**Background**

A parcel operator moves goods between its depots and street pickup points all day. It wants a small electric van that drives itself, with no cab. It will run the fleet itself and repair it in its own workshops, which have forklifts and jacks but no pits. It needs 800 vans a year.

**Goals**

- Carry 750 kg of mixed parcels in at least 4 m³.
- Let one person load and unload from either side without climbing in, from a floor no higher than 750 mm.
- While loading, need no more than 1.2 m of free floor beside the van and 2.5 m of headroom.
- Reach 35 km/h with 7.5 kW of continuous drive power, and climb a short 15 % depot ramp fully laden.
- Cover 120 km on a charge and recharge within 2 hours.
- Turn within a radius of 5.5 m, measured at the outer front wheel.
- Brake at 5 m/s² fully laden, and stand on the 15 % ramp without power.
- Stop by itself when either end touches something, or when its control supply fails.
- Let the workshop exchange the traction battery, the drive and the electronics without cutting or regluing the body.

**Constraints**

- At most 4.2 m long, 1.5 m wide with the wheels straight, and 2.5 m high, all fittings included.
- At most 900 kg empty.
- The depot chargers have GB/T 20234.3 plugs and supply packs of 76.8 V nominal at 150 A.
- The front must take a 480 x 140 mm number plate.
- The van works outdoors all year, in rain, road spray and strong sun, and is parked outside.

**Design reasoning**

**What the van has to push, stop and carry**

I budget 750 kg empty. My tally of pieces comes to about 790 kg, so I work with 1,550 kg laden. Spread evenly, that is 388 kg a wheel. The 175/55 R15 extra-load tyres carry 462 kg, which leaves 19 % for badly stacked parcels.

On the ramp the van needs 1,550 x 9.81 x 0.148 = 2.25 kN, plus about 0.18 kN of rolling resistance. At a wheel radius of 285 mm that is 690 N m. Braking at 5 m/s² takes 7.8 kN.

**Opening a whole side in 1.2 m**

Loading decides the body. A sliding door uncovers only half a side. Two side-hinged leaves over the same 2.6 m opening would each swing out 1.3 m, which is too far. I hinge one door per side on the roof, 457 mm from the middle. Its foot sweeps 1.07 m beyond the side and ends 2.26 m above the ground.

Two 500 N gas springs act on a lever of 159 mm when the door is open. That gives 159 N m against an estimated 129 N m from the door's weight. Every 10 °C of cold takes about 5 N m off, so the door must be weighed and tried in frost, and may need stronger springs. A strap hangs to about 1.74 m so that anyone can pull the door down. When it is shut, the springs point almost at the hinge line and the door's weight keeps it closed.

Each door is a 1.5 mm aluminium skin on welded tube. Four stainless hinges with 6 mm leaves carry it, and two electric bolts lock it. A gutter under each hinge line drains down through the posts.

**A flat floor over the wheels**

Wheel boxes would spoil the loading floor. The rear tyres stand 570 mm high and rise 60 mm before their bump rubbers go solid. The arch liners lie at 658 mm, so 28 mm stays free with both wheels up. With one up and the other hanging, the axle leans about 9° and leaves only about 2 mm, so the bump posts must become longer. The floor's top is at 675 mm.

In front, a strut standing on the knuckle at 400 mm with a 380 mm damper would come through the floor. Double wishbones keep the damper's top at 590 mm. They are laser-cut S355 plates, 10 mm thick, on polyurethane bushes.

**Steel below, aluminium above**

A pressed shell needs tools that 800 vans a year can't justify. Two 80 x 40 x 3 steel rails carry the load instead. The payload alone, 2.3 N/mm over a 2,150 mm wheelbase, bends each rail by 0.66 kN m, about 50 MPa in S235. The box, the battery, road shocks and weld fatigue come on top and are still to be calculated.

Tubes are sawn and plates laser-cut, then welded in jigs. Crush sleeves go in wherever a bolt passes through a tube. The cargo box is welded from 6063 tube and sits on the chassis with eight M8 bolts; the floor is bonded to the chassis on its own.

**One motor on a rigid axle**

Motors in the wheels would each need 455 N m without gears. One 95 N m motor through 57:19 and 60:18 teeth gives 10:1 and, after losses, 910 N m. At 3,900 rpm the van does 42 km/h.

The final pinion's tooth force is 285 N m / 27.7 mm = 10.3 kN, on a 30 mm face of module 3. This calls for hobbed and case-hardened 16MnCr5. The half shafts are 42CrMo4. Their 21.2 mm necks see 243 MPa of shear at 455 N m, so they are induction-hardened. Tooth stress, and fatigue at the necks' 1 mm fillets, have to be worked out.

The reducer's two halves are sand-cast A356 with 2° of draft, bored after casting. One dowel sits in a round hole and the other in a slot, since two round holes 236 mm apart would fight each other.

An A-frame with a ball at its apex takes drive and braking forces, and a Panhard rod holds the axle sideways.

**Steering without a driver's hands**

The rack moves 60 mm each way and turns the wheels by about 35° inside and 27° outside. The outer wheel runs on 2,150 / sin 27° plus its offset, about 4.8 m. The bought actuator gives 5 kN at the rack. Whether that turns the laden wheels on the spot at full lock is to be tested.

The kingpins are plumb, so their geometry does nothing to centre the wheels. The motor has to hold the angle.

**Two brakes on separate feeds**

An electric cylinder puts 3.5 kN on a 22.2 mm piston, which is 9 MPa. With 45 mm pistons in front, 30 mm behind and pads at a radius of 97 mm, the four discs give about 11.3 kN at the road with a pad friction of 0.4, or 7.3 m/s².

The rear calipers also carry parking motors, with their own controller, feed and capacitor store. A closed loop runs through the stop button and the contact strips on both bumpers. When it opens, the drive contactor drops and both brakes apply.

**Battery out through the side**

Four modules of 19.2 V and 240 Ah make 18.4 kWh. A pack bolted up from below would mean jacking up the van. This one stands on a cradle 250 mm above the road. With both skirt hatches open, its plugs and earth lead off and four bolts out, it lifts 5 mm and slides out to the left onto a forklift.

**Nose, tail and sensors**

The large shells are thermoformed in 3 mm polycarbonate and ASA, with 1.5 to 3° of draft on their sides. In the sun they grow up to 1.3 mm more at each end than the posts behind them, so the face mask, the bumpers and the tail cap hang on 3 mm foam tape, which shears. The sensor pod and the wheel covers are small enough to injection-mould.

One lidar stands on top of the pod. Eleven cameras and ten ultrasonic sensors look round the rest.

**Cables and hoses**

Cables run between the rails through five rubber combs. The electronics sit on a panel that unscrews from the bulkhead into the cargo room, with 300 mm of slack in each lead. Front brake hoses hang in free loops that take up steering and rebound.

**Building and mending it**

The frame is welded and coated first. Front suspension, rear axle, electrical units and battery follow. Then come the floor, the box frame, the bulkhead with its electronics, the roof, the doors and panels, the nose and tail shells, the hatches and last the wheels. The rotor is pressed on while the reducer is still open, so no bearing takes that force. The rear axle comes out downward as a unit, with the van on jacks.

**Check against the brief**

- Payload 750 kg: met on tyre load, 388 of 462 kg; not shown for the rails until all their loads are added up.
- Room 4 m³: met, 3.21 x 1.22 x 1.23 m = 4.8 m³.
- Loading from either side, floor 750 mm: met, 675 mm behind a 700 mm sill, with the middle 0.65 m from each side.
- Loading space 1.2 m and 2.5 m: met, 1.07 m and 2.26 m.
- 35 km/h and 7.5 kW: met, 42 km/h by gearing. At 35 km/h, rolling and air take (0.18 + 0.14) kN x 9.7 m/s = 3.1 kW, even with a drag coefficient of 1.
- 15 % ramp: met for short climbs, 690 of 910 N m. The continuous 290 N m would not hold it on a long one.
- 120 km: to be tested. The pack allows 153 Wh/km.
- Recharge in 2 hours: 240 Ah / 150 A = 1.6 h; the taper at the end is to be tested.
- Turning radius 5.5 m: met, 4.8 m.
- Braking 5 m/s²: met on force, 7.3 m/s²; grip and response to be tested.
- Standing on the ramp: each parking motor must clamp with about 4.1 kN; to be tested.
- Stopping on contact or supply failure: missed for contact above or below the strips; otherwise provided for, to be tested.
- Exchange of battery, drive and electronics: met for the battery, the rear axle with its motor, the electronics panel, and the shelf with the inverter and the converter, which all unbolt. The screws of those two sit above their shelf, under the bonded floor, where they are hard to reach. So four M10 bolts hold the shelf to the rails, and it comes down with both once their plugs are out and the charge and tail lamp leads under it are drawn aside. The bolts' nuts stand on the rails, with 40 mm under the floor, and are reached from outside the rails; to be tried. The earth leads of the motor and the charge inlet end on two strips welded to the rails, since paint could insulate a bolted shelf. For the same reason the metal cases of the inverter and the converter each need an earth lead to a strip; the model doesn't have these two yet. 
- Size: met, 3,740 mm over the contact strips, 1,360 mm over the corner cameras and 2,200 mm over the lidar. At full lock the inner front tyre stands about 117 mm outside the body.
- Mass 900 kg: about 790 kg by tally, 40 kg over my own budget; to be weighed.
- Charging plug and number plate: met, a GB/T 20234.3 socket for 200 A and a recess of 484 x 144 mm.
- Rain, spray and sun: to be tested.
- Production and repair: not costed.

The weak spots come from my own choices and stay open. There is only one steering motor. If it fails, nothing holds the wheels and the van can swerve into someone. Safe steering is therefore missed: the actuator needs two windings, each with its own driver, angle sensor and 12 V source. Such a unit, the place of the second source and the added weight have to be worked out. The model that follows doesn't have them, and that holds up its release.

The contact strips cover only bands 44 mm high in front and 36 mm behind, below 0.4 m. A lorry's tailboard would meet the shells without tripping them. Nose and tail need contact sensing over their whole height, which the model lacks.

The strips stand out 25 mm, enough only at a crawl. The tail lamps and the charge inlet stand out 10 mm and the front ultrasonic sensors 9 mm, so 15 mm is left before a wall meets them. Wherever the sensors can't show the stopping distance clear, the controller holds the van to 0.05 m/s. If the brakes bite within 0.2 s, it runs on 10 mm and then 0.3 mm more at 5 m/s². That leaves 4.7 mm in which a strip must trip. The stop button stands out 22 mm and opens the same loop when a wall presses it; whether it gives way far enough is to be tested. This is to be tested before release, and a slower brake lowers the limit.

Close in front, cameras alone could miss a crouching child. The front bumper therefore has two ultrasonic sensors, 300 mm to each side of the middle and 360 mm above the road. A child 300 mm wide who crouches in the middle comes within 150 mm of each one's line. Whether they leave a gap there or at the corners is to be tested before release.



design.py (build123d, millimetres) builds the pieces and their assembly, and ends with product, the parts list, where each made piece names the folder of its shop programs. Its other words: bodies: what moves as one, the first standing still; joins: how the copies of a body hold; joints: a tree, each at 0 in the pose drawn; stops: copies that meet at the end of a range; loops: pins that close a linkage; couples: gears, screws, belts and cables; rolls: how it runs on the floor; springs: their two ends; cables: drawn only; order: each copy with the way it comes from, and how far; show: about six seconds of the product at work; along: threaded on before the wire is fixed; bends: pressed aside as the other moves; carries: the load of its use; yearly: how many are made in a year; spec: the ratings, loads, sizes and flows of such a product; drives: what moves each axis; tools: tool points with their payload. Part 1 of 6:

FILE: design.py
import math

from build123d import *

# The nose points to -y and +x is the van's left. Body panels keep the van's own datum: on the road, midway between the axles.


def sin(degrees):
    return math.sin(math.radians(degrees))


def cos(degrees):
    return math.cos(math.radians(degrees))


def tan(degrees):
    return math.tan(math.radians(degrees))


SIDES = (1, -1)

# Outline
HALF, NOSE, TAIL = 650, -1950, 1740
ROOF, SHOULDER, BELT, EAVE = 1950, 1870, 665, 40
RIDGE = HALF - (ROOF - SHOULDER) / tan(EAVE)
SKIN, SKIN_BEND, SEAM = 1.5, 3, 3
FACE_X, CEILING = HALF - SKIN, ROOF - SKIN

# Wheels: 175/55 R15 extra load, 462 kg each, on 5J x 15, four M12 x 1.5 on a 100 circle
AXLE_Y, TRACK, WHEEL_R, TYRE_W, RIM_W = 1075, 1105, 285, 175, 127
SEAT_R, RIM_R, WHEEL_PCD, WHEEL_PILOT = 190.5, 208, 100, 54
RING_OUT, RING_HOLE, RING_SLOT, COVER_WALL, CAP_FACE, RING_FACE = 215, 102, 42, 3, 85, 97
SLOT_RISE = 17

# Nose and tail
SHELL, SHELL_DRAFT, SHUT_LINE, BOND = 3, 3, 2, 0.12
TAPE_T = 3  # the shells grow 1.3 more than their posts at each end in the sun; foam tape takes that in shear
NOSE_SEAM, NOSE_R = -1630, 275
MASK_FOOT, MASK_TOP, MASK_LEAN = 622, 1722, 1.8
BROW_TAIL, BROW_R, BROW_CENTRE, BROW_DRAFT, BROW_CORNER = -1285, 310, 1680, 1.5, 290
CHIN, CHIN_R = [(-1990, 306), (-1790, 296), (-1680, 232), (-1560, 226)], 24
LAMP_X, LAMP_Z, LAMP_D, LAMP_BACK, LAMP_PCD = 380, 473, 140, -1875, 70
COLLAR_R, COLLAR_RISE, COLLAR_DEPTH, COLLAR_SLOPE = 79, 6, 48, 28
PLATE_W, PLATE_H, PLATE_Z, PLATE_SINK, PLATE_SLOPE = 480, 140, 425, 3, 70  # GA 36 number plate for electric vehicles
HALO_Z, HALO_R, HALO_IN, HALO_GAP, HALO_LAP = 1205, 297, 190, 43, 12
BAR_Z, BAR_H, BAR_X = 702, 26, 598
STRIP_X, STRIP_Z, STRIP_H, STRIP_PROUD = 600, 278, 44, 25
TAIL_SEAM, TAIL_R, TAIL_FOOT = 1674, 50, 300
TAIL_LAMP_X, TAIL_LAMP_Z, INLET_AT, INLET_D, STOP_AT, REAR_EYE_Z, REAR_STRIP_Z = 470, 560, (-200, 440), 72, (470, 1100), 1720, 372
INLET_STUD_X, REAR_SONAR, FRONT_SONAR = 46, (400, 460), (300, 360)

# Sensor pod
POD_WALL, POD_DECK, POD_FRONT, POD_BROW, POD_CHIN = 3, 2078, -1924, 1834, 1724
POD_WINDOW, POD_WINDOW_Z, POD_EYE_Z, POD_EYE_D = (232, 86), 1783, 1979, 42
WINDOW_PLAY = (0.8, 0.4)  # in the moulded opening, filled by the adhesive
LIDAR_Y, LIDAR_D, LIDAR_TOP, LIDAR_PCD = -1802, 105, 2200, 60
STAND_W, STAND_T, STAND_Y, STAND_LEAN, STAND_BOLT_X = 200, 4, -1897, 10, 80
LENS_PITCH, LENS_D = 62, 20
ANTENNA_Y = (-1678, -1610)

# Sides
DOOR_Y, DOOR_HALF, DOOR_FOOT = 134, 1302, 707
HINGE_X, HINGE_Z, HINGE_Y, HINGE_HOLES, LEAF_T = 457, ROOF + 10, (-1200, -400, 400, 1200), (36, 76), 6
SKIN_HOLE = 7.5  # for the hinges' M6 screws, under the leaves
HANDLE, HANDLE_Z, DOOR_RIVET_Y = (205, 100), 880, 705
KEYPAD, KEYPAD_AT = (172, 220), (-1419, 1325)
ARCH_R, SKIRT_FOOT, FLARE, LINER_X = 355, 197, (-1530, 236), 530
HATCH_FRONT, HATCH_REAR, HATCH_FOOT, SKIRT_SEAM = -852, 550, 250, 1322
HATCH_HINGE_Y, HATCH_AXIS, LOCK_Y, LOCK_Z = (-429, 370), (HALF + 6, BELT - 1), (-550, 500), 352
SONAR_Y, SONAR_Z, SONAR_D, MARKER_AT = (-1487, 741, 1422), 608, 24, (-761, 602)
SKIRT_EYE, BROW_EYE, CORNER_EYE = (1642, 496), (-1435, 1803), (1650, 1842)
BEZEL, BEZEL_T, BEZEL_RIVETS = (-170, 145, -77, 62), 3, [(-140, -67), (100, -67)]  # about the brow's camera: front, rear, foot, top
BEZEL_WINDOW = [(-145, -42), (120, -22), (120, 32), (-145, 48)]
SKIRT_RIVET_Y, SKIRT_RIVET_Z, ROOF_RIVETS = ((-1355, -930), (880, 1230)), 648, [(412, -1225), (514, -1257)]
FIXED_SEAM, STRAP_X, STRAP_T, CLEAT, CLEAT_L = 0.5, (400, 535), 2, (25, 25, 2), 24
HATCH_TUBE, HATCH_RAIL_Y, HATCH_RAIL_Z, HATCH_STAY_TOP = (20, 20, 1.5), (-575, 525), 290, 610

# Chassis frame
RAIL, SQUARE, SLIM = (80, 40, 3), (40, 40, 2), (20, 40, 2)
RAIL_X, RAIL_FOOT, RAIL_TOP, RAIL_ENDS = 300, 540, 620, (-1900, 1690)
BEARER_Y, DECK = (-1600, -1320, -600, 25, 550, 1320, 1585), 660
SILL_BOLT_X, SILL_BOLT_Y, FRONT_BOLT_X = 622, (-1320, 25, 1320), 480
CARRIER_T, CARRIER_LEG, CARRIER_HOLE = 3, 127, 102
TOWER_GAP, TOWER_T, BELLY_AT = 180, 6, (170, 170)
TOWER_WEB_T, TOWER_WEB_SLOPE, RUNNER_X = 4, 70, (-300, 60)
APEX_BEAM, APEX_POST, GUSSET_LEG, GUSSET_DROP = (80, 40, 6), (80, 60, 4), 25, (30, 90)
FORK_PLAY = 0.4  # by which every fork is wider than what goes into it; its bolt closes it
TAB, TAB_HOLE, TAB_X = (60, 70, 3), (22.5, 40), 600  # the hole's size, and its distance from the welded edge
SHELF_T, FRONT_SHELF, REAR_SHELF, SIDE_SHELF = 3, (-1825, -1672), (1405, 1580), (130, 215)
SHELF_BOLT_Y = (1430, 1540)  # the rear shelf comes down with its units
FRAME_SLEEVE, ARM_SLEEVE, STILE_SLEEVE, SHELF_SLEEVE = 16, 18, 18, 12  # driven and welded in wherever a bolt passes through a hollow section
CRADLE_TOP, CRADLE_Y, CRADLE_POST_Y, SKIRT_RAIL_TOP, SKIRT_RAIL_HALF = 250, 387, 405, 245, 700

# Front suspension and steering
KINGPIN_X, BALL_Z, STUD_RISE = 500, 115, 30
LOWER_PIVOT, UPPER_PIVOT = (220, WHEEL_R - BALL_Z), (290, WHEEL_R + BALL_Z)
PIVOT_TUBE, SLEEVE, ARM_T, RIB_T, BALL_BOLT_Y, BALL_SEAT = (45, 5, 171.6), (25, 6, TOWER_GAP - FORK_PLAY), 10, 6, 31, 38
STUD_HOLE, STUD_CONE = 12.2, 20  # each ball stud is drawn into a 90 degree seat
WEB_T, HUB_FACE, HUB_PILOT, HUB_BOLT = 8, 548, 62, 38
KNUCKLE_T, KNUCKLE_BEND = 10, 12
CALIPER_Y, CALIPER_Z, WHEEL_FACE = -95, 45, 57
CHEEK_Y, CHEEK_X, JAW_TIP, JAW_CHAMFER = 26, -22, -28, 4  # the cheeks carry each jaw on both sides of its ball stud
STEER_BALL, RACK_OFFSET, RACK_BALL, RACK_TRAVEL, RACK_FEET = (-25, 125), 150, 235, 60, (90, 40)
RACK_Z = WHEEL_R + ARM_T / 2 + STUD_RISE
PINION_AT, PINION_D, WORM_AT, WORM_RATIO = (-70, 20), 16, (73, 65), 18
DAMPER_L, DAMPER_TOP, DAMPER_FOOT_X, EYE_W = 380, (370, 590), 405, 40
DAMPER_FOOT_Z = DAMPER_TOP[1] - math.sqrt(DAMPER_L ** 2 - (DAMPER_FOOT_X - DAMPER_TOP[0]) ** 2)
SPRING_SEAT, SPRING_L, SPRING_D, COIL_GAP = 76, 264, 88, 0.3
FRONT_STROKE, REAR_STROKE = 40, 70
FRONT_SPRING, REAR_SPRING = (13, 11.25, 3.75), (10.5, 14, 3.75)  # wire, close coils and open coils

# Rear axle
AXLE_TUBE, AXLE_FLANGE, AXLE_PCD, FACING = (70, 4), (136, 10), 110, 2  # flange and hub plate are faced and bored after welding
SHAFT_D, SPLINE_MODULE, SPLINE_TEETH, SPLINE_ANGLE, SPLINE_PLAY = 28, 1, 24, 20, 0.08
AXLE_NUT, NUT_SEAT = (20, 1.5, 30, 12), 52  # thread, pitch, flats, height; its seat in the hub
SHAFT_END, SHAFT_L, SHAFT_SHOULDER, NECK, NECK_RAMP, NECK_R = HUB_FACE + 68, 496, HUB_FACE - WEB_T, (21.2, 12), 5, 1  # the necks let the hob run out
INNER_SPLINE, OUTER_SPLINE = (SHAFT_END - SHAFT_L, SHAFT_END - SHAFT_L + 42), (SHAFT_SHOULDER + NECK[1], HUB_FACE + NUT_SEAT - 4)
BUMP_X, BUMP_RUBBER, BUMP_GAP = 420, (40, 50), 35  # solid after 60 of travel, where the tyre is still under its arch
HANGER_T, HANGER_BOLTS, FRAME_DROP, REAR_DAMPER_Y = 6, (-45, 35), 60, 100
A_TUBE, A_BEND, A_ANGLE, A_END, A_KNEE, APEX_Y = (40, 40, 3), 120, 45, 60, -150, -575
APEX_Z = WHEEL_R - FRAME_DROP + A_TUBE[0] / 2 + ARM_T / 2
PANHARD_Y, LUG_REACH, LUG_POST, ROD_D, ROD_END = -165, 130, 85, 16, 45

# Reducer and motor; z runs along the shafts, from the joint of the two cases
HELIX, BACKLASH = 13, 0.15
FIRST_MODULE, MOTOR_TEETH, WHEEL_TEETH, FINAL_MODULE, LAY_TEETH, RING_TEETH = 2, 19, 57, 3, 18, 60
LAY_X = FINAL_MODULE * (LAY_TEETH + RING_TEETH) / 2 / cos(HELIX)
MOTOR_X = LAY_X + FIRST_MODULE * (MOTOR_TEETH + WHEEL_TEETH) / 2 / cos(HELIX)
FIRST_Z, FINAL_Z = (14, 38), (-45, -15)
CASE_R, CASE_WALL, CASE_ROOM, CASE_FLOOR, CASE_FACE, CASE_LIP, CASE_DRAFT = 108, 7, 48, 60, 82, (20, 12), 2
DIFF_BEARING, LAY_BEARING, TAIL_BEARING = (45, 75, 20), (25, 52, 15), (20, 47, 14)
DIFF_SEAL, MOTOR_SEAL, LAY_SEAT, REGISTER = (32, 52, 7), (25, 40, 7), 50, 3
RING_BORE, RING_PCD, WHEEL_BORE, WHEEL_PRESS, ROTOR_PRESS, BEARING_PRESS = 100, 130, 30, 0.05, 0.04, 0.014
DOWEL_SLOT = (9, 8.04)  # length and width, for a dowel of 8 m6 to ISO 2338
PLUG_AT, PLUG_FACE, LAY_BOSS, LAY_RELIEF, LEAD_IN = (100, 78), 66, 74, 42, 0.5
KEY, KEY_SEAT, KEYWAY_TO = (8, 7, 22), 4, 18.3  # DIN 6885 for a shaft of 30
CAGE_RELIEF, SPACER_D = (68, 4), 28  # the first is the abutment of a 32009
CUP_SHIM, END_FLOAT, STATOR_BOND, CIRCLIP = 0.5, 0.15, 0.05, (19, 1.3)  # the groove is to DIN 471
STATOR_D, STATOR_Z, ROTOR_BORE, MOTOR_END, SHIELD_FACE = 140, (104, 204), 22, 226, 250
MOTOR_FLANGE, MOTOR_PCD, MOTOR_D, SHIELD_PCD, GLAND_R, GLAND_D, RESOLVER_PCD = 188, 174, 160, 150, 57, 20, 68

# Battery
PACK, PACK_Y, PACK_T, LID_DROP = (900, 760, 200), -70, 2, 30
MODULE, MODULE_X, MODULE_PITCH, MODULE_BOLT = (620, 176, 175), -120, 184, 280
LID_SCREW_Y, PACK_BOLT, SWITCHGEAR_X, PACK_PORTS = (-280, 0, 280), (480, 362), 320, (110, 150, 190, 230, 270)
SIGNAL_PORTS, SIGNAL_Z, SOCKET_D, SOCKET_IN, SOCKET_OUT, LID_PLAY = (-140, -100), 92, 25, 14, 50, 0.5

# Cargo box
POST, STILE, STAY, SHELF_TUBE, REAR_POST, PANEL_RIB = (40, 40, 2), (40, 25, 2), (30, 30, 2), (60, 30, 2), (40, 60, 2), (25, 25, 2)
BOTTOM_RAIL, DUCT, DUCT_X, BULKHEAD_POST_X, PANEL_RIB_Z = (25, 60, 2), (80, 80, 2), 450, 360, (1090, 1340)
SILL_X, SILL_TOP, BOX_FRONT, BOX_TOP = FACE_X - POST[0] / 2, DECK + POST[0], -1600, 1718
POST_Y = (DOOR_Y - DOOR_HALF - 22, DOOR_Y + DOOR_HALF + 22, TAIL_SEAM - POST[0] / 2)
EXTRUSION, EXTRUSION_X, BOW_Y = (80, 35, 4, 8), 56, (-650, 0, 650)  # width, height, wall, tapped wall
DOOR_EXTRUSION = (EXTRUSION[0], 55, *EXTRUSION[2:])  # high enough to take the whole end of a door's knee
NOSE_POST_X, SHELF_Y, REAR_POST_X, REAR_TIE_Z = 345, -1840, 300, 1800
GUTTER, GUTTER_WALL, LEDGE_W, DRAIN_D = (30, 18), 2, 22, 10
FLOOR_T, FLOOR_GAP, BULKHEAD_T, DOOR_RAIL_Z = 15, 4, 2, 765
SEAL, SEAL_SQUEEZE, DOOR_OPEN, HATCH_OPEN = (8, 24, 1.6), 1.4, 95, 100
# Shut, the gas springs point almost at the hinge line, so the door rests shut; from 15 degrees on they lift it, and hold it open with 159 N m against 129.
STRUT_FOOT, STRUT_HEAD, STRUT_SPACER, STRUT_EYE = (487, 1793), (FACE_X - STILE[0] / 2, 1240), 40.5, 10.5
STRUT_STROKE, STRUT_PLATE_T = 350, 6
LATCH_X, LATCH_Y, LATCH_THROW, LATCH_FEET, RELEASE_D = 548, 700, 22, [(-40, 0), (36, 0)], 3
PULL_STRAP = (450, 20, 2)

# Electrical units: size, place, the spread of their four screws, and the plugs on the side at each bearing
COMPUTER = ((300, 220, 80), (-145, 1400), (130, 90), {90: 12, 270: 6})
FUSE_BOX = ((260, 130, 60), (-145, 960), (110, 45), {90: 8, 270: 10})
MODEM = ((140, 100, 40), (145, 1400), (55, 35), {90: 2, 270: 2})
INVERTER = ((240, 170, 90), (145, 1490), (100, 60), {0: 4, 90: 3})
CONVERTER = ((240, 170, 70), (-157, 1490), (100, 60), {90: 3})
BOOSTER = ((150, 110, 120), (-205, -1730), (55, 40), {90: 4})
PARKING = ((110, 90, 45), (205, -1730), (40, 30), {90: 3})
CONTROLLER = ((210, 160, 50), (145, 990), (95, 70), {})
AUX_BATTERY = ((90, 180, 165), (-565, -305), (30, 70), {})  # behind the right hatch
PLUG_D, PLUG_L, PLUG_PITCH, PLUG_RISE, POWER_PLUG_D, POWER_PLUG_PITCH = 16, 14, 24, 35, 26, 34
BOARD, BOARD_HOLES, BOARD_RISE, BOX_WALL = (180, 100, 1.6), (84, 44), 14, 3
BOX_GASKET, BOX_GAP = 2, 1.6  # the lid lands on its four posts, this far over the rim
BOARD_PLUG_PITCH, PLUG_SETBACK, BOARD_PLUGS = 20, 9, {1: 4, -1: 8}  # along its upper and its lower edge
FAN, FAN_HOLES, FAN_PLATE_T = (80, 38), 35.75, 5
DISPLAY, DISPLAY_SCREW_Z, HORN_AT = 640, 250, (60, -1790)
BRAKE_STROKE, BRAKE_AXIS, BRAKE_PORTS = 30, 60, (95, 119, 167, 191)
BRAKE_PISTONS = [(38, 62), (122, 134)]  # each ends its stroke short of its circuit's two outlets
SERVICE_WINDOW, SERVICE_Z, SERVICE_LAP = (620, 690), 1202, 30
COMB, COMB_FOOT, CLIP = (510, 193, 6), 462, (40, 54, 2.5)
REAR_COMB_FOOT, COMB_NOTCH = 490, (75, 510)  # at full bump the reducer's flange rises to 493, its case to 473
EARTH_BOLTS = [(80, 1390), (80, 1593), (-530, -407)]  # for the motor and the charge inlet on welded strips, for the battery on the side shelf
HARNESS_HOLES, GROMMET_D, EDGE_LEAD = [(570, 1100), (320, 1885)], 48, (135, -1912)


# ---------------------------------------------------------------- Features

ADD, CUT, KEEP = Mode.ADD, Mode.SUBTRACT, Mode.INTERSECT
UPRIGHT = (Align.CENTER, Align.CENTER, Align.MIN)
ACROSS = {"X": Plane.YZ, "Y": Plane.ZX, "Z": Plane.XY}


def centred(length):
    return (-length / 2, length / 2)


def block(xs, ys, zs, mode=ADD):
    """A box between three pairs of coordinates."""
    with Locations(Pos(*(sum(pair) / 2 for pair in (xs, ys, zs)))):
        Box(*(abs(b - a) for a, b in (xs, ys, zs)), mode=mode)


def rod(d, a, b, mode=ADD):
    """A cylinder from point a to point b."""
    way = Vector(b) - Vector(a)
    with Locations(Plane(origin=a, z_dir=way).location):
        Cylinder(d / 2, way.length, align=UPRIGHT, mode=mode)


def drill(d, points, span, axis="Z", mode=CUT):
    """Holes along an axis, at points given by the other two coordinates in the order x, y, z."""
    k = "XYZ".index(axis)
    for p in points:
        rod(d, (*p[:k], span[0], *p[k:]), (*p[:k], span[1], *p[k:]), mode)


def boss(d, points, span, axis="Z"):
    drill(d, points, span, axis, ADD)


def pad(size, r, span, at=(0, 0), mode=ADD):
    """A rounded rectangle raised along z."""
    with BuildSketch(Plane.XY.offset(span[0])) as outline:
        with Locations(at):
            RectangleRounded(*size, r)
    extrude(outline.sketch, span[1] - span[0], mode=mode)


def polygon(points, r=0, plane=Plane.XY):
    with BuildSketch(plane) as outline:
        Polygon(*points, align=None)
        if r:
            fillet(outline.vertices(), r)
    return outline.sketch


def turn(profile, mode=ADD):
    """Revolves (radius, z) points about z."""
    revolve(polygon(profile, plane=Plane.XZ), Axis.Z, mode=mode)


def hexagon(flats, span, mode=ADD):
    with BuildSketch(Plane.XY.offset(span[0])) as outline:
        RegularPolygon(flats / 2, 6, major_radius=False)
    extrude(outline.sketch, span[1] - span[0], mode=mode)


def both(half):
    """An outline from its half on the positive side of the second axis."""
    return [*half, *((u, -v) for u, v in reversed(half))]


def corners(a, b):
    return [(s * a, t * b) for s in SIDES for t in SIDES]


def circle(pcd, count, first=0, centre=(0, 0)):
    return [(centre[0] + pcd / 2 * cos(first + 360 * k / count), centre[1] + pcd / 2 * sin(first + 360 * k / count)) for k in range(count)]


def bent(path, t, r, plane):
    """The section of a bent sheet: one face follows the path, the metal lies to its left, r is the inside radius."""
    points = [Vector(p) for p in path]
    ways = [(b - a).normalized() for a, b in zip(points, points[1:])]
    lefts = [Vector(-w.Y, w.X) for w in ways]
    inner = [p + (a + b) * (t / (1 + a.dot(b))) for p, a, b in zip(points, [lefts[0], *lefts], [*lefts, lefts[-1]])]
    with BuildSketch(plane) as section:
        Polygon(*points, *reversed(inner), align=None)
        for k in range(1, len(points) - 1):
            leftward = ways[k - 1].cross(ways[k]).Z > 0
            for corner, radius in ((points[k], r + t * leftward), (inner[k], r + t * (not leftward))):
                fillet(section.vertices().sort_by_distance(corner)[0], radius)
    return section.sketch


def tube(section, axis, span, mitres=(0, 0), rounded=False):
    """A length of box section. A mitre tilts an end about the section's second side."""
    (w, h, wall), plane, over = section, ACROSS[axis], 2 * section[0] * any(mitres)
    with BuildSketch(plane.offset(span[0] - over)) as hollow:
        for inset, mode in ((0, ADD), (wall, CUT)):
            if rounded:
                RectangleRounded(w - 2 * inset, h - 2 * inset, 2 * wall - inset, mode=mode)
            else:
                Rectangle(w - 2 * inset, h - 2 * inset, mode=mode)
    extrude(hollow.sketch, span[1] - span[0] + 2 * over)
    for end, mitre, keep in zip(span, mitres, (Keep.TOP, Keep.BOTTOM)) if over else ():
        split(bisect_by=Plane(origin=plane.z_dir * end, z_dir=plane.z_dir * cos(mitre) - plane.x_dir * sin(mitre)), keep=keep)


def pipe(outside, inside, span):
    turn([(inside / 2, span[0]), (outside / 2, span[0]), (outside / 2, span[1]), (inside / 2, span[1])])


def helical_teeth(module, count, span, hand):
    """Involute teeth of 20 degrees, with a tooth on +x in the middle of the face; hand 1 is right-handed."""
    pitch, pressure = module * count / 2 / cos(HELIX), math.atan(tan(20) / cos(HELIX))
    base, tip, root = pitch * math.cos(pressure), pitch + module, pitch - 1.25 * module
    involute = lambda r: math.tan(a := math.acos(min(base / r, 1))) - a
    half = lambda r: math.degrees(math.pi / 2 / count - BACKLASH / 2 / pitch + involute(pitch) - involute(r))
    twist = hand * math.degrees((span[1] - span[0]) * tan(HELIX) / pitch)
    at = lambda r, angle: (r * cos(angle - twist / 2), r * sin(angle - twist / 2))
    radii = [root + (tip - root) * k / 4 for k in range(5)]
    with BuildSketch(Plane.XY.offset(span[0])) as outline:
        with BuildLine():
            for k in range(count):
                middle, following = 360 * k / count, 360 * (k + 1) / count
                Spline(*(at(r, middle - half(r)) for r in radii))
                Line(at(tip, middle - half(tip)), at(tip, middle + half(tip)))
                Spline(*(at(r, middle + half(r)) for r in reversed(radii)))
                Line(at(root, middle + half(root)), at(root, following - half(root)))
        make_face()
    add(Solid.extrude_linear_with_rotation(outline.sketch.face(), (0, 0, span[0]), (0, 0, span[1] - span[0]), twist))


def spline(span, play=0, mode=ADD):
    """Involute splines, with a tooth on +x. With play: the hole that takes them."""
    pitch = SPLINE_MODULE * SPLINE_TEETH / 2
    involute = lambda r: math.tan(a := math.acos(min(pitch * cos(SPLINE_ANGLE) / r, 1))) - a
    half = lambda r: math.degrees(math.pi / 2 / SPLINE_TEETH + (play - SPLINE_PLAY / 2) / pitch + involute(pitch) - involute(r))
    radii = [pitch - SPLINE_MODULE * (0.9 if play else 1.25), pitch, pitch + SPLINE_MODULE + play]
    tooth = [(r, -half(r)) for r in radii] + [(r, half(r)) for r in reversed(radii)]
    outline = [(r * cos(a + 360 * k / SPLINE_TEETH), r * sin(a + 360 * k / SPLINE_TEETH)) for k in range(SPLINE_TEETH) for r, a in tooth]
    extrude(polygon(outline, plane=Plane.XY.offset(span[0])), span[1] - span[0], mode=mode)


def stud_seat(mouth, way):
    """The hole for a ball stud, with its cone on the ball's side."""
    cone = (STUD_CONE - STUD_HOLE) / 2
    with Locations(Plane(origin=mouth, z_dir=way)):
        Cone(STUD_CONE / 2, STUD_HOLE / 2, cone, align=UPRIGHT, mode=CUT)
        Cylinder(STUD_HOLE / 2, ARM_T, align=UPRIGHT, mode=CUT)


# ---------------------------------------------------------------- Standard parts

SPANNER = {5: 8, 6: 10, 8: 13, 10: 16, 12: 18, 16: 24}


def make_cap_screw(d, length):
    head, key = {3: (5.5, 2.5), 4: (7, 3), 5: (8.5, 4), 6: (10, 5), 8: (13, 6), 10: (16, 8)}[d]
    with BuildPart() as screw:
        turn([(0, -length), (d / 2 - 0.4, -length), (d / 2, 0.4 - length), (d / 2, 0), (head / 2, 0), (head / 2, 0.9 * d), (0.45 * head, d), (0, d)])
        hexagon(key, (0.45 * d, d), CUT)
    return screw.part


def make_button_screw(d, length):
    head, high, key = {5: (9.5, 2.75, 3), 6: (10.5, 3.3, 4)}[d]
    with BuildPart() as screw:
        turn([(0, -length), (d / 2 - 0.6, -length), (d / 2, 0.6 - length), (d / 2, 0), (head / 2, 0), (head / 2, 0.15 * high), (0.45 * head, 0.4 * high), (0.24 * head, high), (0, high)])
        hexagon(key, (0.4 * high, high), CUT)
    return screw.part


def make_tapping_screw(length):
    with BuildPart() as screw:
        turn([(0, -length), (0.4, -length), (2.1, 3.4 - length), (2.1, 0), (4, 0), (4, 2), (2.6, 3.5), (0, 3.5)])
        block((-2, 2), (-0.4, 0.4), (1.6, 4), CUT)
        block((-0.4, 0.4), (-2, 2), (1.6, 4), CUT)
    return screw.part


def make_bolt(d, length):
    with BuildPart() as bolt:
        turn([(0, -length), (d / 2 - 0.6, -length), (d / 2, 0.6 - length), (d / 2, 0), (0, 0)])
        hexagon(SPANNER[d], (0, {6: 4, 8: 5.3, 10: 6.4, 12: 7.5}[d]))
    return bolt.part


def make_wheel_bolt():
    with BuildPart() as bolt:  # z = 0 is the wheel's outer face
        turn([(0, -25), (5.4, -25), (6, -24.4), (6, -4), (9.5 - 4 * tan(30), -4), (9.5 + 2 * tan(30), 2), (9.5 + 2 * tan(30), 3), (0, 3)])
        hexagon(17, (3, 14))
    return bolt.part


def make_lock_nut(d):
    metal, high = {5: (4.7, 6.2), 6: (5.2, 7), 8: (6.8, 9.2), 10: (8.4, 11.4), 12: (10.8, 14.4)}[d]
    with BuildPart() as nut:
        hexagon(SPANNER[d], (0, metal))
        turn([(0, metal), (0.47 * SPANNER[d], metal), (0.4 * SPANNER[d], high), (0, high)])
        drill(d, [(0, 0)], (0, high))
    return nut.part


def make_thin_nut(d, flats, high):
    with BuildPart() as nut:
        hexagon(flats, (0, high))
        drill(d, [(0, 0)], (0, high))
    return nut.part


def make_clinch_nut():
    with BuildPart() as nut:
        turn([(2.5, -0.9), (3.2, -0.9), (3.2, 0), (4.35, 0), (4.35, 2), (2.5, 2)])
    return nut.part


def make_rivet(grip):
    with BuildPart() as rivet:  # set blind from outside
        turn([(0, -grip - 2.4), (2.4, -grip - 1.6), (3.5, -grip), (2, -grip), (2, 0), (3.5, 0), (2.4, 1.6), (0, 2.4)])
    return rivet.part


def make_dowel():
    with BuildPart() as dowel:
        turn([(0, 0), (3.2, 0), (4, 0.8), (4, 19.2), (3.2, 20), (0, 20)])
    return dowel.part


def make_gland(d):
    flats, bore, high = {12: (15, 6, 22), 20: (24, 10, 28)}[d]
    with BuildPart() as gland:
        hexagon(flats, (0, 3.5))
        turn([(0, -8), (d / 2, -8), (d / 2, 5.5), (0.556 * flats, 5.5), (0.556 * flats, high - 6), (d / 2, high), (0, high)])
        drill(bore, [(0, 0)], (-8, high))
    return gland.part


def make_inner_ring(bore, outside, width):
    with BuildPart() as ring:
        pipe(bore + 0.32 * (outside - bore), bore, (0, width))
        chamfer(ring.edges().filter_by(GeomType.CIRCLE).group_by(Edge.radius)[0], 0.6)
    return ring.part


def make_outer_ring(bore, outside, width):
    with BuildPart() as ring:
        pipe(outside, bore + 0.32 * (outside - bore) + 0.1, (0, width))
        chamfer(ring.edges().filter_by(GeomType.CIRCLE).group_by(Edge.radius)[-1], 0.6)
    return ring.part


def taper_ring(bore, outside, width, cup):
    """The cone with its rollers, or the cup, of a tapered roller bearing."""
    large, small = outside / 2 - 2.5 + 0.03 * cup, outside / 2 - 7.5 + 0.03 * cup
    with BuildPart() as ring:
        turn([(large, 0), (small, width), *(((outside if cup else bore) / 2, z) for z in (width, 0))])
    return ring.part


def make_bearing_cone():
    return taper_ring(*DIFF_BEARING, False)


def make_bearing_cup():
    return taper_ring(*DIFF_BEARING, True)


def make_shaft_seal(bore, outside, width):
    outside += 0.2  # DIN 3760 oversize of the rubber case
    with BuildPart() as seal:
        turn([(bore / 2, 1), (bore / 2 + 2, 1), (bore / 2 + 2, width - 2), (outside / 2 - 2, width - 2), (outside / 2 - 2, 0), (outside / 2, 0), (outside / 2, width), (bore / 2 + 1, width), (bore / 2, 3)])
    return seal.part


# ---------------------------------------------------------------- Nose and tail: thermoformed shells


def mask_y(z):
    return NOSE + (z - MASK_FOOT) * tan(MASK_LEAN)


def on_mask(z, inset=0):
    """A plane on the mask's face: x across, y up the face, z outward."""
    return Plane(origin=(0, mask_y(z), z), x_dir=(1, 0, 0), z_dir=(0, -cos(MASK_LEAN), sin(MASK_LEAN))).offset(-inset)


def nose_plan(z, front, half, back, r, draft=0):
    side = lambda y: half + (y - NOSE_SEAM) * tan(draft)
    with BuildSketch(Plane.XY.offset(z)) as plan:
        Polygon((-side(front), front), (side(front), front), (side(back), back), (-side(back), back), align=None)
        fillet(plan.vertices().group_by(Axis.Y)[0], r)
    return plan.sketch


def mask_body(inset, heights, past=0):
    with BuildPart() as body:
        loft([nose_plan(z, mask_y(z) + inset, HALF - inset, NOSE_SEAM + past, NOSE_R - inset, SHELL_DRAFT) for z in heights], ruled=True)
    return body.part


def halo(inset, plane):
    """The open ring of the status light."""
    apex = inset / sin(HALO_GAP)
    with BuildSketch(plane) as ring:
        Circle(HALO_R - inset)
        Circle(HALO_IN + inset, mode=CUT)
        Polygon((0, apex), *((s * 2 * HALO_R * tan(HALO_GAP), apex - 2 * HALO_R) for s in SIDES), align=None, mode=CUT)
        fillet([v for v in ring.vertices() if v.Y < -1], 12)
    return ring.sketch


def make_mask():
    with BuildPart() as mask:
        add(mask_body(0, (MASK_FOOT + SHUT_LINE, MASK_TOP - SHUT_LINE), -SHUT_LINE / 2))
        add(mask_body(SHELL, (MASK_FOOT - 5, MASK_TOP + 5), 5), mode=CUT)
        extrude(halo(HALO_LAP, on_mask(HALO_Z)), 10, both=True, mode=CUT)
        add(on_mask(BAR_Z) * Solid.make_cylinder(5, 20, Plane.XY.offset(-10)), mode=CUT)  # lead of the light bar
    return mask.part


def make_halo_lens():
    with BuildPart() as lens:
        extrude(halo(0, Plane.XY), SHELL)
    return lens.part


def make_light_bar():
    with BuildPart() as bar:
        add(mask_body(-7, (BAR_Z - BAR_H / 2, BAR_Z + BAR_H / 2)))
        add(mask_body(-0.02, (BAR_Z - BAR_H, BAR_Z + BAR_H), 5), mode=CUT)
        block((-BAR_X, BAR_X), (NOSE - 20, NOSE_SEAM), (MASK_FOOT, MASK_TOP), KEEP)
    return bar.part


BROW_AXIS = mask_y(MASK_TOP) + math.sqrt(BROW_R ** 2 - (MASK_TOP - BROW_CENTRE) ** 2)
BROW_WINDOW = Plane(origin=(0, -1850, 1870), x_dir=(1, 0, 0), z_dir=(0, -sin(45), cos(45)))


def brow_plan(z, inset, back):
    run = lambda r: math.sqrt(r ** 2 - (z - BROW_CENTRE) ** 2)
    return nose_plan(z, BROW_AXIS - run(BROW_R - inset), HALF - inset - (z - MASK_TOP) * tan(BROW_DRAFT), back, BROW_CORNER - inset)


def hood(inset, foot):
    """The body's cross-section, from a height up over both eaves."""
    side, top = HALF - inset, ROOF - inset
    left = [(side, foot), (side, SHOULDER - inset * tan(45 - EAVE / 2)), (RIDGE - inset * tan(EAVE / 2), top)]
    return [*left, *((-x, z) for x, z in reversed(left))]


def brow_body(inset, past=0):
    """A dome that the eaves cut off at both sides, flat on top under the roof cap."""
    foot, top = MASK_TOP - past, ROOF + 2
    with BuildPart() as body:
        loft([brow_plan(foot + (top - foot) * sin(90 * k / 8) ** 0.5 * (k / 8) ** 0.5, inset, BROW_TAIL + past) for k in range(9)])
        eaves = [(x + math.copysign(50, x), z - 50 * tan(EAVE) * (z > foot)) if abs(x) > RIDGE else (x, z) for x, z in hood(inset, foot - 10)]
        extrude(polygon(eaves, plane=Plane.XZ), -2 * NOSE, mode=KEEP)
        split(bisect_by=Plane.XY.offset(CEILING - BOND - inset), keep=Keep.BOTTOM)
        tops = body.faces().filter_by(GeomType.PLANE).filter_by(lambda f: f.normal_at().Z > 0.5)
        fillet(tops.edges().filter_by(lambda e: e.center().Y < BROW_TAIL - 1), 5 - inset)
    return body.part


def brow_window():
    with BuildSketch(BROW_WINDOW) as window:
        RectangleRounded(STAND_W + 14, 270, 12)
    return window.sketch


def make_brow():
    with BuildPart() as brow:
        add(brow_body(0))
        add(brow_body(SHELL, 5), mode=CUT)
        extrude(brow_window(), 70, both=True, mode=CUT)  # under the pod
        drill(10, [(0, y) for y in ANTENNA_Y], (ROOF - 10, ROOF))
        for s in SIDES:
            for d, point in [(LENS_D + 0.5, (0, 0)), *((4.2, p) for p in BEZEL_RIVETS)]:
                add(on_brow(s, *point) * Solid.make_cylinder(d / 2, 20, Plane.XY.offset(-10)), mode=CUT)
    return brow.part


def on_brow(s, aft=0, up=0):
    """On the side of the brow's tail, from its camera: x aft, z outward."""
    y, z = BROW_EYE[0] + aft, BROW_EYE[1] + up * cos(BROW_DRAFT)
    return Plane(origin=(s * (HALF - (z - MASK_TOP) * tan(BROW_DRAFT)), y, z), x_dir=(0, 1, 0), z_dir=(s * cos(BROW_DRAFT), 0, sin(BROW_DRAFT)))


def make_brow_bezel():
    front, rear, foot, top = BEZEL
    with BuildPart() as bezel:  # the scoop round the camera is a window in a flat frame, since the brow's former can't draw a side pocket
        pad((rear - front, top - foot), 6, centred(BEZEL_T), ((front + rear) / 2, (foot + top) / 2))
        extrude(polygon(BEZEL_WINDOW, 12), BEZEL_T, both=True, mode=CUT)
        drill(4.2, BEZEL_RIVETS, centred(BEZEL_T))
    return bezel.part


def chin(inset):
    """All that lies above the bumper's underside."""
    with BuildSketch(Plane.YZ) as above:
        Polygon(*CHIN, (CHIN[-1][0], 900), (CHIN[0][0], 900), align=None)
        fillet(above.vertices().sort_by(Axis.X)[2:4], 70)
        if inset:
            offset(amount=-inset, kind=Kind.INTERSECTION)
    return above.sketch


def lamp_collar(inset):
    """The swelling round a headlamp; z stands out of the bumper's face."""
    r, top = COLLAR_R - inset * tan(45 - COLLAR_SLOPE / 2), COLLAR_RISE - inset
    with BuildPart() as collar:
        turn([(0, top - COLLAR_DEPTH), (r + COLLAR_DEPTH * tan(COLLAR_SLOPE), top - COLLAR_DEPTH), (r, top), (0, top)])
        fillet(collar.faces().sort_by(Axis.Z)[-1].edges(), 8 - inset)
    return collar.part


def bumper_body(inset, past=0):
    with BuildPart() as body:
        extrude(nose_plan(MASK_FOOT + past, NOSE + inset, HALF - inset, NOSE_SEAM + past, NOSE_R - inset, SHELL_DRAFT), -500)
        extrude(chin(inset), 2 * HALF, both=True, mode=KEEP)
        under = [f for f in body.faces() if f.normal_at().Z < -0.5]
        fillet([e for f in under for e in f.edges() if sum(e in g.edges() for g in under) == 1 and e.center().Y < NOSE_SEAM + past - 1], CHIN_R - inset)
        add([Plane.XZ.offset(-NOSE) * Pos(s * LAMP_X, LAMP_Z) * lamp_collar(inset) for s in SIDES])
        with BuildSketch(Plane.XZ.offset(-NOSE - inset - PLATE_SINK)) as sink:
            with Locations((0, PLATE_Z)):
                margin = 2 + inset * tan(45 - PLATE_SLOPE / 2)
                RectangleRounded(PLATE_W + 2 * margin, PLATE_H + 2 * margin, 10 + margin)
        extrude(sink.sketch, PLATE_SINK + 1, taper=-PLATE_SLOPE, mode=CUT)
    return body.part


def make_front_bumper():
    with BuildPart() as bumper:
        add(bumper_body(0))
        add(bumper_body(SHELL, 5), mode=CUT)
        drill(LAMP_D + 2, [(s * LAMP_X, LAMP_Z) for s in SIDES], (NOSE - COLLAR_RISE, NOSE + SHELL), "Y")
        drill(8, [EDGE_LEAD], (STRIP_Z, STRIP_Z + 60))  # lead of the contact strip
        drill(SONAR_D, [(s * FRONT_SONAR[0], FRONT_SONAR[1]) for s in SIDES], (NOSE - 5, NOSE + SHELL), "Y")
    return bumper.part


def make_front_strip():
    """The foremost part of the van: it trips before anything hard meets a wall."""
    with BuildPart() as strip:
        extrude(nose_plan(STRIP_Z, NOSE - STRIP_PROUD, HALF + STRIP_PROUD, NOSE_SEAM, NOSE_R + STRIP_PROUD, SHELL_DRAFT), STRIP_H)
        fillet(strip.edges().filter_by(lambda e: e.bounding_box().size.Z < 1 and e.center().Y < NOSE_SEAM - 1), 14)
        extrude(nose_plan(STRIP_Z, NOSE + 45, HALF - 45, NOSE_SEAM, NOSE_R - 45, SHELL_DRAFT), STRIP_H, mode=CUT)
        add(bumper_body(0), mode=CUT)
        block(centred(2 * STRIP_X), (NOSE - STRIP_PROUD, -1815), (STRIP_Z, STRIP_Z + STRIP_H), KEEP)
    return strip.part


TAPES = {"Mask tape": (25, 1020), "Tail tape": (35, 1120), "Bumper tape": (640, 60)}


def make_tape(name):
    with BuildPart() as tape:
        block(*map(centred, TAPES[name]), (0, TAPE_T))
    return tape.part


def make_number_plate():
    with BuildPart() as plate:
        pad((PLATE_W, PLATE_H), 10, (0, SKIN))
    return plate.part


def tail_body(section, inset, past, open_edge):
    """A shallow shell with a rounded rim. section(inset) gives its outline; the edge at height open_edge stays square."""
    ends = (TAIL_SEAM + SHUT_LINE - past, TAIL - inset)
    with BuildPart() as body:
        loft([polygon(section(inset + (y - TAIL_SEAM) * tan(SHELL_DRAFT)), plane=Plane.XZ.offset(-y)) for y in ends], ruled=True)
        fillet([e for e in body.faces().sort_by(Axis.Y)[-1].edges() if abs(e.center().Z - open_edge) > 1], TAIL_R - inset)
    return body.part


def tail_cap_body(inset, past=0):
    return tail_body(lambda i: hood(i, BELT - past), inset, past, BELT - past)


def rear_bumper_body(inset, past=0):
    top = BELT - 1 + past
    with BuildPart() as body:
        ends = (TAIL_SEAM + SHUT_LINE - past, TAIL - inset)
        sections = []
        for y in ends:
            i = inset + (y - TAIL_SEAM) * tan(SHELL_DRAFT)
            with BuildSketch(Plane.XZ.offset(-y), mode=Mode.PRIVATE) as section:
                Polygon((HALF - i, top), (i - HALF, top), (i - HALF, TAIL_FOOT + i), (HALF - i, TAIL_FOOT + i), align=None)
                chamfer(section.vertices().group_by(Axis.Y)[0], 60 - 0.6 * i)
            sections.append(section.sketch)
        loft(sections, ruled=True)
        fillet([e for e in body.faces().sort_by(Axis.Y)[-1].edges() if abs(e.center().Z - top) > 1], TAIL_R - inset)
    return body.part


TAIL_HOLES = {LENS_D + 0.5: (0, REAR_EYE_Z), 22.5: STOP_AT}  # the camera, and an IEC 60947-5-1 panel hole
INLET_STUDS = [(INLET_AT[0] + t * INLET_STUD_X, INLET_AT[1]) for t in SIDES]
BUMPER_HOLES = {5.5: [(s * TAIL_LAMP_X + t * 70, TAIL_LAMP_Z) for s in SIDES for t in SIDES] + INLET_STUDS,
                12: [(s * TAIL_LAMP_X, TAIL_LAMP_Z) for s in SIDES] + [(0, REAR_STRIP_Z)], SONAR_D: [(s * REAR_SONAR[0], REAR_SONAR[1]) for s in SIDES]}


def make_tail_cap():
    with BuildPart() as cap:
        add(tail_cap_body(0))
        add(tail_cap_body(SHELL, 5), mode=CUT)
        for d, point in TAIL_HOLES.items():
            drill(d, [point], (TAIL - 10, TAIL), "Y")
    return cap.part


def make_rear_bumper():
    with BuildPart() as bumper:
        add(rear_bumper_body(0))
        add(rear_bumper_body(SHELL, 5), mode=CUT)
        for d, points in {**BUMPER_HOLES, INLET_D: [INLET_AT]}.items():
            drill(d, points, (TAIL - 10, TAIL), "Y")
    return bumper.part


# ---------------------------------------------------------------- Sensor pod

# Each facet is three points, anticlockwise seen from outside; the left ones are mirrored.
POD_TOP = (-1893, 2042)
POD_HEAD = [
    [(0, POD_FRONT, POD_BROW), (1, POD_FRONT, POD_BROW), (0, *POD_TOP)],
    [(0, POD_FRONT - 4, POD_CHIN), (1, POD_FRONT - 4, POD_CHIN), (0, POD_FRONT, POD_BROW)],
    [(0, *POD_TOP), (1, *POD_TOP), (0, -1864, POD_DECK)],
    [(0, 0, POD_DECK), (1, 0, POD_DECK), (0, 1, POD_DECK)],
    [(0, -1736, POD_DECK), (1, -1736, POD_DECK), (0, -1715, ROOF)],
    [(122, POD_FRONT, POD_BROW), (92, -1740, POD_DECK), (44, *POD_TOP)],
    [(132, POD_FRONT, POD_CHIN), (132, -1740, POD_CHIN), (122, POD_FRONT, POD_BROW)],
]
POD_TAIL = [
    [(0, -1770, 2008), (1, -1770, 2008), (0, -1300, 1982)],
    [(0, -1300, 1982), (1, -1300, 1982), (0, -1272, ROOF)],
    [(0, -1916, 1815), (1, -1916, 1815), (0, -1770, 2008)],
    [(0, -1921, POD_CHIN), (1, -1921, POD_CHIN), (0, -1916, 1815)],
    [(146, -1920, POD_CHIN), (160, -1300, POD_CHIN), (138, -1740, ROOF)],
    [(138, -1760, 1985), (148, -1330, 1966), (92, -1760, 2008)],
    [(150, -1345, ROOF), (85, -1272, ROOF), (80, -1300, 1982)],
]


def faceted(facets, inset):
    with BuildPart() as solid:
        block((-200, 200), (-1960, -1250), (POD_CHIN - 10 * bool(inset), 2100))
        for a, b, c in ([Vector(p) for p in facet] for facet in facets):
            out = (b - a).cross(c - a).normalized()
            for s in SIDES if abs(out.X) > 0.01 else (1,):
                split(bisect_by=Plane(origin=(s * a.X, a.Y, a.Z), z_dir=(s * out.X, out.Y, out.Z)).offset(-inset), keep=Keep.BOTTOM)
    return solid.part


def under_pod(half=250):
    """What the pod's rim stands on: the brow's front, with a bond line, and the roof cap."""
    with BuildPart() as seat:
        with BuildSketch(Plane.YZ):
            with Locations((BROW_AXIS, BROW_CENTRE)):
                Circle(BROW_R + 0.5)
            Polygon((-1780, 1500), (-1100, 1500), (-1100, ROOF), (-1765, ROOF), align=None)
            Polygon((-2100, ROOF), (-1000, ROOF), (-1000, 2100), (-2100, 2100), align=None, mode=CUT)
        extrude(amount=half, both=True)
    return seat.part


def pod_face(z):
    lean = math.atan2(POD_TOP[0] - POD_FRONT, POD_TOP[1] - POD_BROW)
    return Plane(origin=(0, POD_FRONT + (z - POD_BROW) * math.tan(lean), z), x_dir=(1, 0, 0), z_dir=(0, -math.cos(lean), math.sin(lean)))


def pod_openings(front=POD_FRONT - 20):
    with BuildPart() as openings:
        with BuildSketch(Plane.XZ.offset(-front)):
            with Locations((0, POD_WINDOW_Z)):
                RectangleRounded(*POD_WINDOW, 6)
        extrude(amount=front - POD_FRONT - 7)
        drill(POD_EYE_D, [(0, POD_EYE_Z)], (front, pod_face(POD_EYE_Z).origin.Y + 8), "Y", ADD)
    return openings.part


LIDAR_HOLES = circle(LIDAR_PCD, 3, 90, (0, LIDAR_Y))


def pod_shell():
    with BuildPart() as shell:
        add([faceted(POD_HEAD, 0), faceted(POD_TAIL, 0)])
        add([faceted(POD_HEAD, POD_WALL), faceted(POD_TAIL, POD_WALL)], mode=CUT)
        add(under_pod(), mode=CUT)
    return shell.part


def make_pod():
    with BuildPart() as pod:
        add(pod_shell())
        add(pod_openings(), mode=CUT)
        drill(5.5, LIDAR_HOLES, (POD_DECK - 5, POD_DECK))
        drill(16, [(0, LIDAR_Y)], (POD_DECK - 5, POD_DECK))
    return pod.part


def make_eye_glass():
    with BuildPart() as glass:
        boss(POD_EYE_D - 0.2, [(0, 0)], (0, 6))
    return glass.part


def make_pod_window():
    with BuildPart() as window:
        pad((POD_WINDOW[0] - WINDOW_PLAY[0], POD_WINDOW[1] - WINDOW_PLAY[1]), 5.9, (0, POD_WALL))
        drill(POD_EYE_D, [(k * LENS_PITCH, 0) for k in (-1, 0, 1)], (0, POD_WALL))
    return window.part


STAND_DECK = POD_DECK - POD_WALL
STAND_KNEE = (STAND_Y, POD_BROW)


def on_stand(z):
    """A plane on the stand's front face, z outward."""
    lean = STAND_LEAN * (z > POD_BROW)
    return Plane(origin=(0, STAND_Y + (z - POD_BROW) * tan(lean), z), x_dir=(1, 0, 0), z_dir=(0, -cos(lean), sin(lean)))


STAND_EYES = [on_stand(POD_WINDOW_Z).location * Pos(k * LENS_PITCH, 0, 0) for k in (-1, 0, 1)] + [on_stand(POD_EYE_Z - 4).location]


def make_sensor_stand():
    top = on_stand(STAND_DECK).origin.Y
    with BuildPart() as stand:
        extrude(bent([(-1755, STAND_DECK), (top, STAND_DECK), STAND_KNEE, (STAND_Y, BOX_TOP), (SHELF_Y + 30, BOX_TOP)], STAND_T, 5, Plane.YZ), STAND_W / 2, both=True)
        for s in SIDES:
            extrude(polygon([(s * 101, POD_BROW + 15), (s * 101, 2100), (s * 36, 2100), (s * 36, 2010), (s * 100, POD_BROW + 15)], plane=Plane.XZ), -NOSE, mode=CUT)
        with Locations(*STAND_EYES):
            Cylinder(LENS_D / 2 + 0.25, 3 * STAND_T, mode=CUT)
        drill(5.5, LIDAR_HOLES, (STAND_DECK - STAND_T, STAND_DECK))
        drill(16, [(0, LIDAR_Y)], (STAND_DECK - STAND_T, STAND_DECK))
        drill(6.6, [(s * STAND_BOLT_X, SHELF_Y) for s in SIDES], (BOX_TOP, BOX_TOP + STAND_T))
    return stand.part


def make_lidar_base():
    with BuildPart() as base:
        turn([(0, 0), (66, 0), (68, 2), (68, 12), (64, 15), (0, 15)])
        drill(5, circle(LIDAR_PCD, 3, 90), (0, 12))
    return base.part


def make_lidar_body():
    r, top = LIDAR_D / 2, LIDAR_TOP - POD_DECK
    with BuildPart() as body:
        turn([(0, 15), (r, 15), (r, 34), (r - 8, 34), (r - 8, top - 16), (r, top - 16), (r, top - 4), (r - 5, top), (0, top)])
    return body.part

def make_lidar_window():
    with BuildPart() as window:
        pipe(LIDAR_D - 1, LIDAR_D - 16, (34, LIDAR_TOP - POD_DECK - 16))
    return window.part


# ---------------------------------------------------------------- Side panels, roof and doors: aluminium sheet

DOOR_FRONT, DOOR_REAR = DOOR_Y - DOOR_HALF, DOOR_Y + DOOR_HALF


def side_sheet(foot, span, gap=FIXED_SEAM):
    """Skin that runs up the left side and over the eave, to within a gap of the roof."""
    path = [(HALF, foot), (HALF, SHOULDER), (RIDGE, ROOF), (HINGE_X - SEAM / 2 + gap, ROOF)]
    extrude(bent(path, SKIN, SKIN_BEND, Plane.XZ.offset(-span[1])), span[1] - span[0])


def side_window(size, at, r):
    with BuildSketch(Plane.YZ.offset(HALF)) as window:
        with Locations(at):
            RectangleRounded(*size, r)
    extrude(window.sketch, -SKIN, mode=CUT)


def make_door_skin():
    with BuildPart() as skin:
        side_sheet(DOOR_FOOT, (-DOOR_HALF, DOOR_HALF), SEAM)
        side_window((HANDLE[0] - 40, HANDLE[1] - 20), (0, HANDLE_Z), 10)
        drill(5.5, [(s * (HANDLE[0] / 2 - 10), HANDLE_Z) for s in SIDES], (FACE_X, HALF), "X")
        drill(4.2, [(s * DOOR_RIVET_Y, DOOR_RAIL_Z) for s in SIDES], (FACE_X, HALF), "X")
        drill(SKIN_HOLE, [(HINGE_X + dx, y) for y in HINGE_Y for dx in HINGE_HOLES], (CEILING, ROOF))
    return skin.part


def make_left_front_panel():
    with BuildPart() as panel:
        side_sheet(BELT, (NOSE_SEAM + 1, DOOR_FRONT - SEAM))
        block((0, HALF), (NOSE_SEAM, BROW_TAIL + 1), (MASK_TOP - 1, ROOF), CUT)
        drill(4.2, ROOF_RIVETS[1:], (CEILING, ROOF))
    return panel.part


def make_right_front_panel():
    with BuildPart() as panel:
        add(make_left_front_panel())
        side_window((KEYPAD[0] - 40, KEYPAD[1] - 40), KEYPAD_AT, 15)
        drill(5.5, [(KEYPAD_AT[0], KEYPAD_AT[1] + s * (KEYPAD[1] / 2 - 10)) for s in SIDES], (FACE_X, HALF), "X")
        mirror(about=Plane.YZ, mode=Mode.REPLACE)
    return panel.part


CORNER_STUDS = [(CORNER_EYE[0] - 35, CORNER_EYE[1] + dz) for dz in (-15, 15)]


def make_left_rear_panel():
    with BuildPart() as panel:
        side_sheet(BELT, (DOOR_REAR + SEAM, TAIL_SEAM - 0.5))
        drill(5.5, CORNER_STUDS, (FACE_X, HALF), "X")
        drill(8, [(CORNER_EYE[0] - 50, CORNER_EYE[1])], (FACE_X, HALF), "X")
    return panel.part


def make_right_rear_panel():
    with BuildPart() as panel:
        add(make_left_rear_panel())
        mirror(about=Plane.YZ, mode=Mode.REPLACE)
    return panel.part


def make_roof():
    with BuildPart() as roof:
        with BuildSketch():
            half = HINGE_X - SEAM / 2
            Polygon((-half, POST_Y[0]), (half, POST_Y[0]), (half, TAIL_SEAM - 0.5), (-half, TAIL_SEAM - 0.5), align=None)
            with Locations(*((s * (HINGE_X - dx), DOOR_Y + y) for s in SIDES for y in HINGE_Y for dx in HINGE_HOLES)):
                Circle(SKIN_HOLE / 2, mode=CUT)
        extrude(amount=SKIN)
    return roof.part


def make_roof_cap():
    half = HINGE_X - SEAM / 2
    with BuildPart() as cap:
        extrude(brow_plan(CEILING, 0, BROW_TAIL), SKIN)
        block((-RIDGE, RIDGE), (NOSE, 0), (CEILING, ROOF), KEEP)
        block((-half, half), (BROW_TAIL, POST_Y[0] - 0.5), (CEILING, ROOF))
        block((-STAND_W / 2 - 7, STAND_W / 2 + 7), (NOSE, -1725), (CEILING, ROOF), CUT)  # under the pod
        drill(10, [(0, y) for y in ANTENNA_Y], (CEILING, ROOF))
        drill(4.2, [(s * ROOF_RIVETS[0][0], ROOF_RIVETS[0][1]) for s in SIDES], (CEILING, ROOF))
    return cap.part


# The fixed skins butt over these straps and the frame; their seams, and the gap round the floor, are filled with polyurethane sealant
STRAP_SPANS = {"Front seam strap": (BROW_TAIL + 1, POST_Y[0] - POST[0] / 2), "Rear seam strap": (POST_Y[1] + POST[0] / 2, POST_Y[2] - POST[0] / 2)}


def make_seam_strap(name):
    with BuildPart() as strap:
        block(STRAP_X, STRAP_SPANS[name], centred(STRAP_T))
        drill(4.2, [p for p in ROOF_RIVETS if p[1] > STRAP_SPANS[name][0]], centred(STRAP_T))
    return strap.part


def make_skirt_cleat():
    """A short angle, welded under the sill, about its corner."""
    w, h, wall = CLEAT
    with BuildPart() as cleat:
        extrude(polygon([(0, 0), (w, 0), (w, wall), (wall, wall), (wall, h), (0, h)], plane=Plane.YZ), CLEAT_L / 2, both=True)
        drill(4.2, [(0, DECK - SKIRT_RIVET_Z)], (0, wall))
    return cleat.part


HATCH_RIVETS = [(y + dy, BELT - 38) for y in HATCH_HINGE_Y for dy in (-18, 18)]
HATCH_SCREWS = [(y + dy, BELT + 13) for y in HATCH_HINGE_Y for dy in (-18, 18)]


def skirt_sheet(outline, holes=(), lens=()):
    """A flat panel of the lower side, less the wheel arches."""
    with BuildSketch(Plane.YZ) as panel:
        Polygon(*outline, align=None)
        for y in (-AXLE_Y, AXLE_Y):
            with Locations((y, WHEEL_R)):
                Circle(ARCH_R, mode=CUT)
            with Locations((y, 0)):
                Rectangle(2 * ARCH_R, 2 * WHEEL_R, mode=CUT)
        flare = (-AXLE_Y - ARCH_R * cos(33), WHEEL_R + ARCH_R * sin(33))
        Polygon(flare, FLARE, (FLARE[0], 0), (-AXLE_Y, 0), align=None, mode=CUT)
        for d, at in holes:
            with Locations(at):
                Circle(d / 2, mode=CUT)
    extrude(panel.sketch, SKIN)


def skirt_holes(k):
    return [(SONAR_D, (SONAR_Y[k], SONAR_Z))] + [(4.2, (y, SKIRT_RIVET_Z)) for y in SKIRT_RIVET_Y[k]]


def make_sill_strip():
    with BuildPart() as strip:
        skirt_sheet([(DOOR_FRONT - 2.5, BELT), (DOOR_REAR + 2.5, BELT), (DOOR_REAR + 2.5, DOOR_FOOT - SEAM), (DOOR_FRONT - 2.5, DOOR_FOOT - SEAM)], [(4.5, at) for at in HATCH_SCREWS])
    return strip.part


def make_front_skirt():
    with BuildPart() as skirt:
        skirt_sheet([(NOSE_SEAM + 0.5, 230), (HATCH_FRONT - SEAM, 250), (HATCH_FRONT - SEAM, BELT - 1), (NOSE_SEAM + 0.5, BELT - 1)], skirt_holes(0))
    return skirt.part


def make_middle_skirt():
    rear, foot = HATCH_REAR + SEAM, HATCH_FOOT - SEAM
    with BuildPart() as skirt:
        skirt_sheet([(-AXLE_Y, SKIRT_FOOT), (SKIRT_SEAM, SKIRT_FOOT), (SKIRT_SEAM, BELT - 1), (rear, BELT - 1), (rear, foot), (-AXLE_Y, foot)], skirt_holes(1))
    return skirt.part


def make_rear_skirt():
    with BuildPart() as skirt:
        outline = [(SKIRT_SEAM + 1, 235), (1580, 270), (TAIL_SEAM - 0.5, TAIL_FOOT + 25), (TAIL_SEAM - 0.5, BELT - 1), (SKIRT_SEAM + 1, BELT - 1)]
        skirt_sheet(outline, [(SONAR_D, (SONAR_Y[2], SONAR_Z)), (LENS_D + 0.5, SKIRT_EYE)])
    return skirt.part


def make_hatch():
    with BuildPart() as hatch:
        outline = [(HATCH_FRONT, HATCH_FOOT), (HATCH_REAR, HATCH_FOOT), (HATCH_REAR, BELT - SEAM), (HATCH_FRONT, BELT - SEAM)]
        skirt_sheet(outline, [(4.2, at) for at in HATCH_RIVETS] + [(20.2, (y, LOCK_Z)) for y in LOCK_Y])
    return hatch.part


HATCH_STAY_SPAN = (HATCH_RAIL_Z + HATCH_TUBE[0] / 2, HATCH_STAY_TOP)


def make_hatch_rail():
    """With a stay up to each hinge, it keeps the hatch from twisting."""
    return make_alloy_tube(HATCH_TUBE, "Y", HATCH_RAIL_Y)


def make_hatch_stay():
    return make_alloy_tube(HATCH_TUBE, "Z", HATCH_STAY_SPAN)


def make_arch_liner():
    """Bonded under the floor."""
    path = [(375, 260), (375, 415), (130, DECK), (-130, DECK), (-375, 415), (-375, 260)]
    with BuildPart() as liner:
        extrude(bent(path, SKIN, SKIN_BEND, Plane.YZ), 112, both=True)
    return liner.part


# ---------------------------------------------------------------- Wheels; z runs outward from the hub's mounting face

TYRE_MIDDLE = TRACK / 2 - HUB_FACE


def make_tyre():
    with BuildPart() as tyre:
        with BuildSketch(Plane.XZ):
            with Locations((0, TYRE_MIDDLE)):
                for wall, mode in ((0, ADD), (11, CUT)):
                    bead, half = RIM_W / 2 - wall, TYRE_W / 2 - wall
                    side = [(SEAT_R - wall, bead), (RIM_R + 1, bead), (RIM_R + 7, bead + 13), (240, half), (268 - wall, half - 2), (WHEEL_R - 5 - wall, half - 15), (WHEEL_R - wall, half - 30)]
                    Polygon(*both(side), align=None, mode=mode)
                with Locations(*((WHEEL_R, z) for z in (-36, 0, 36))):
                    Rectangle(12, 6, mode=CUT)
        revolve(axis=Axis.Z)
    return tyre.part
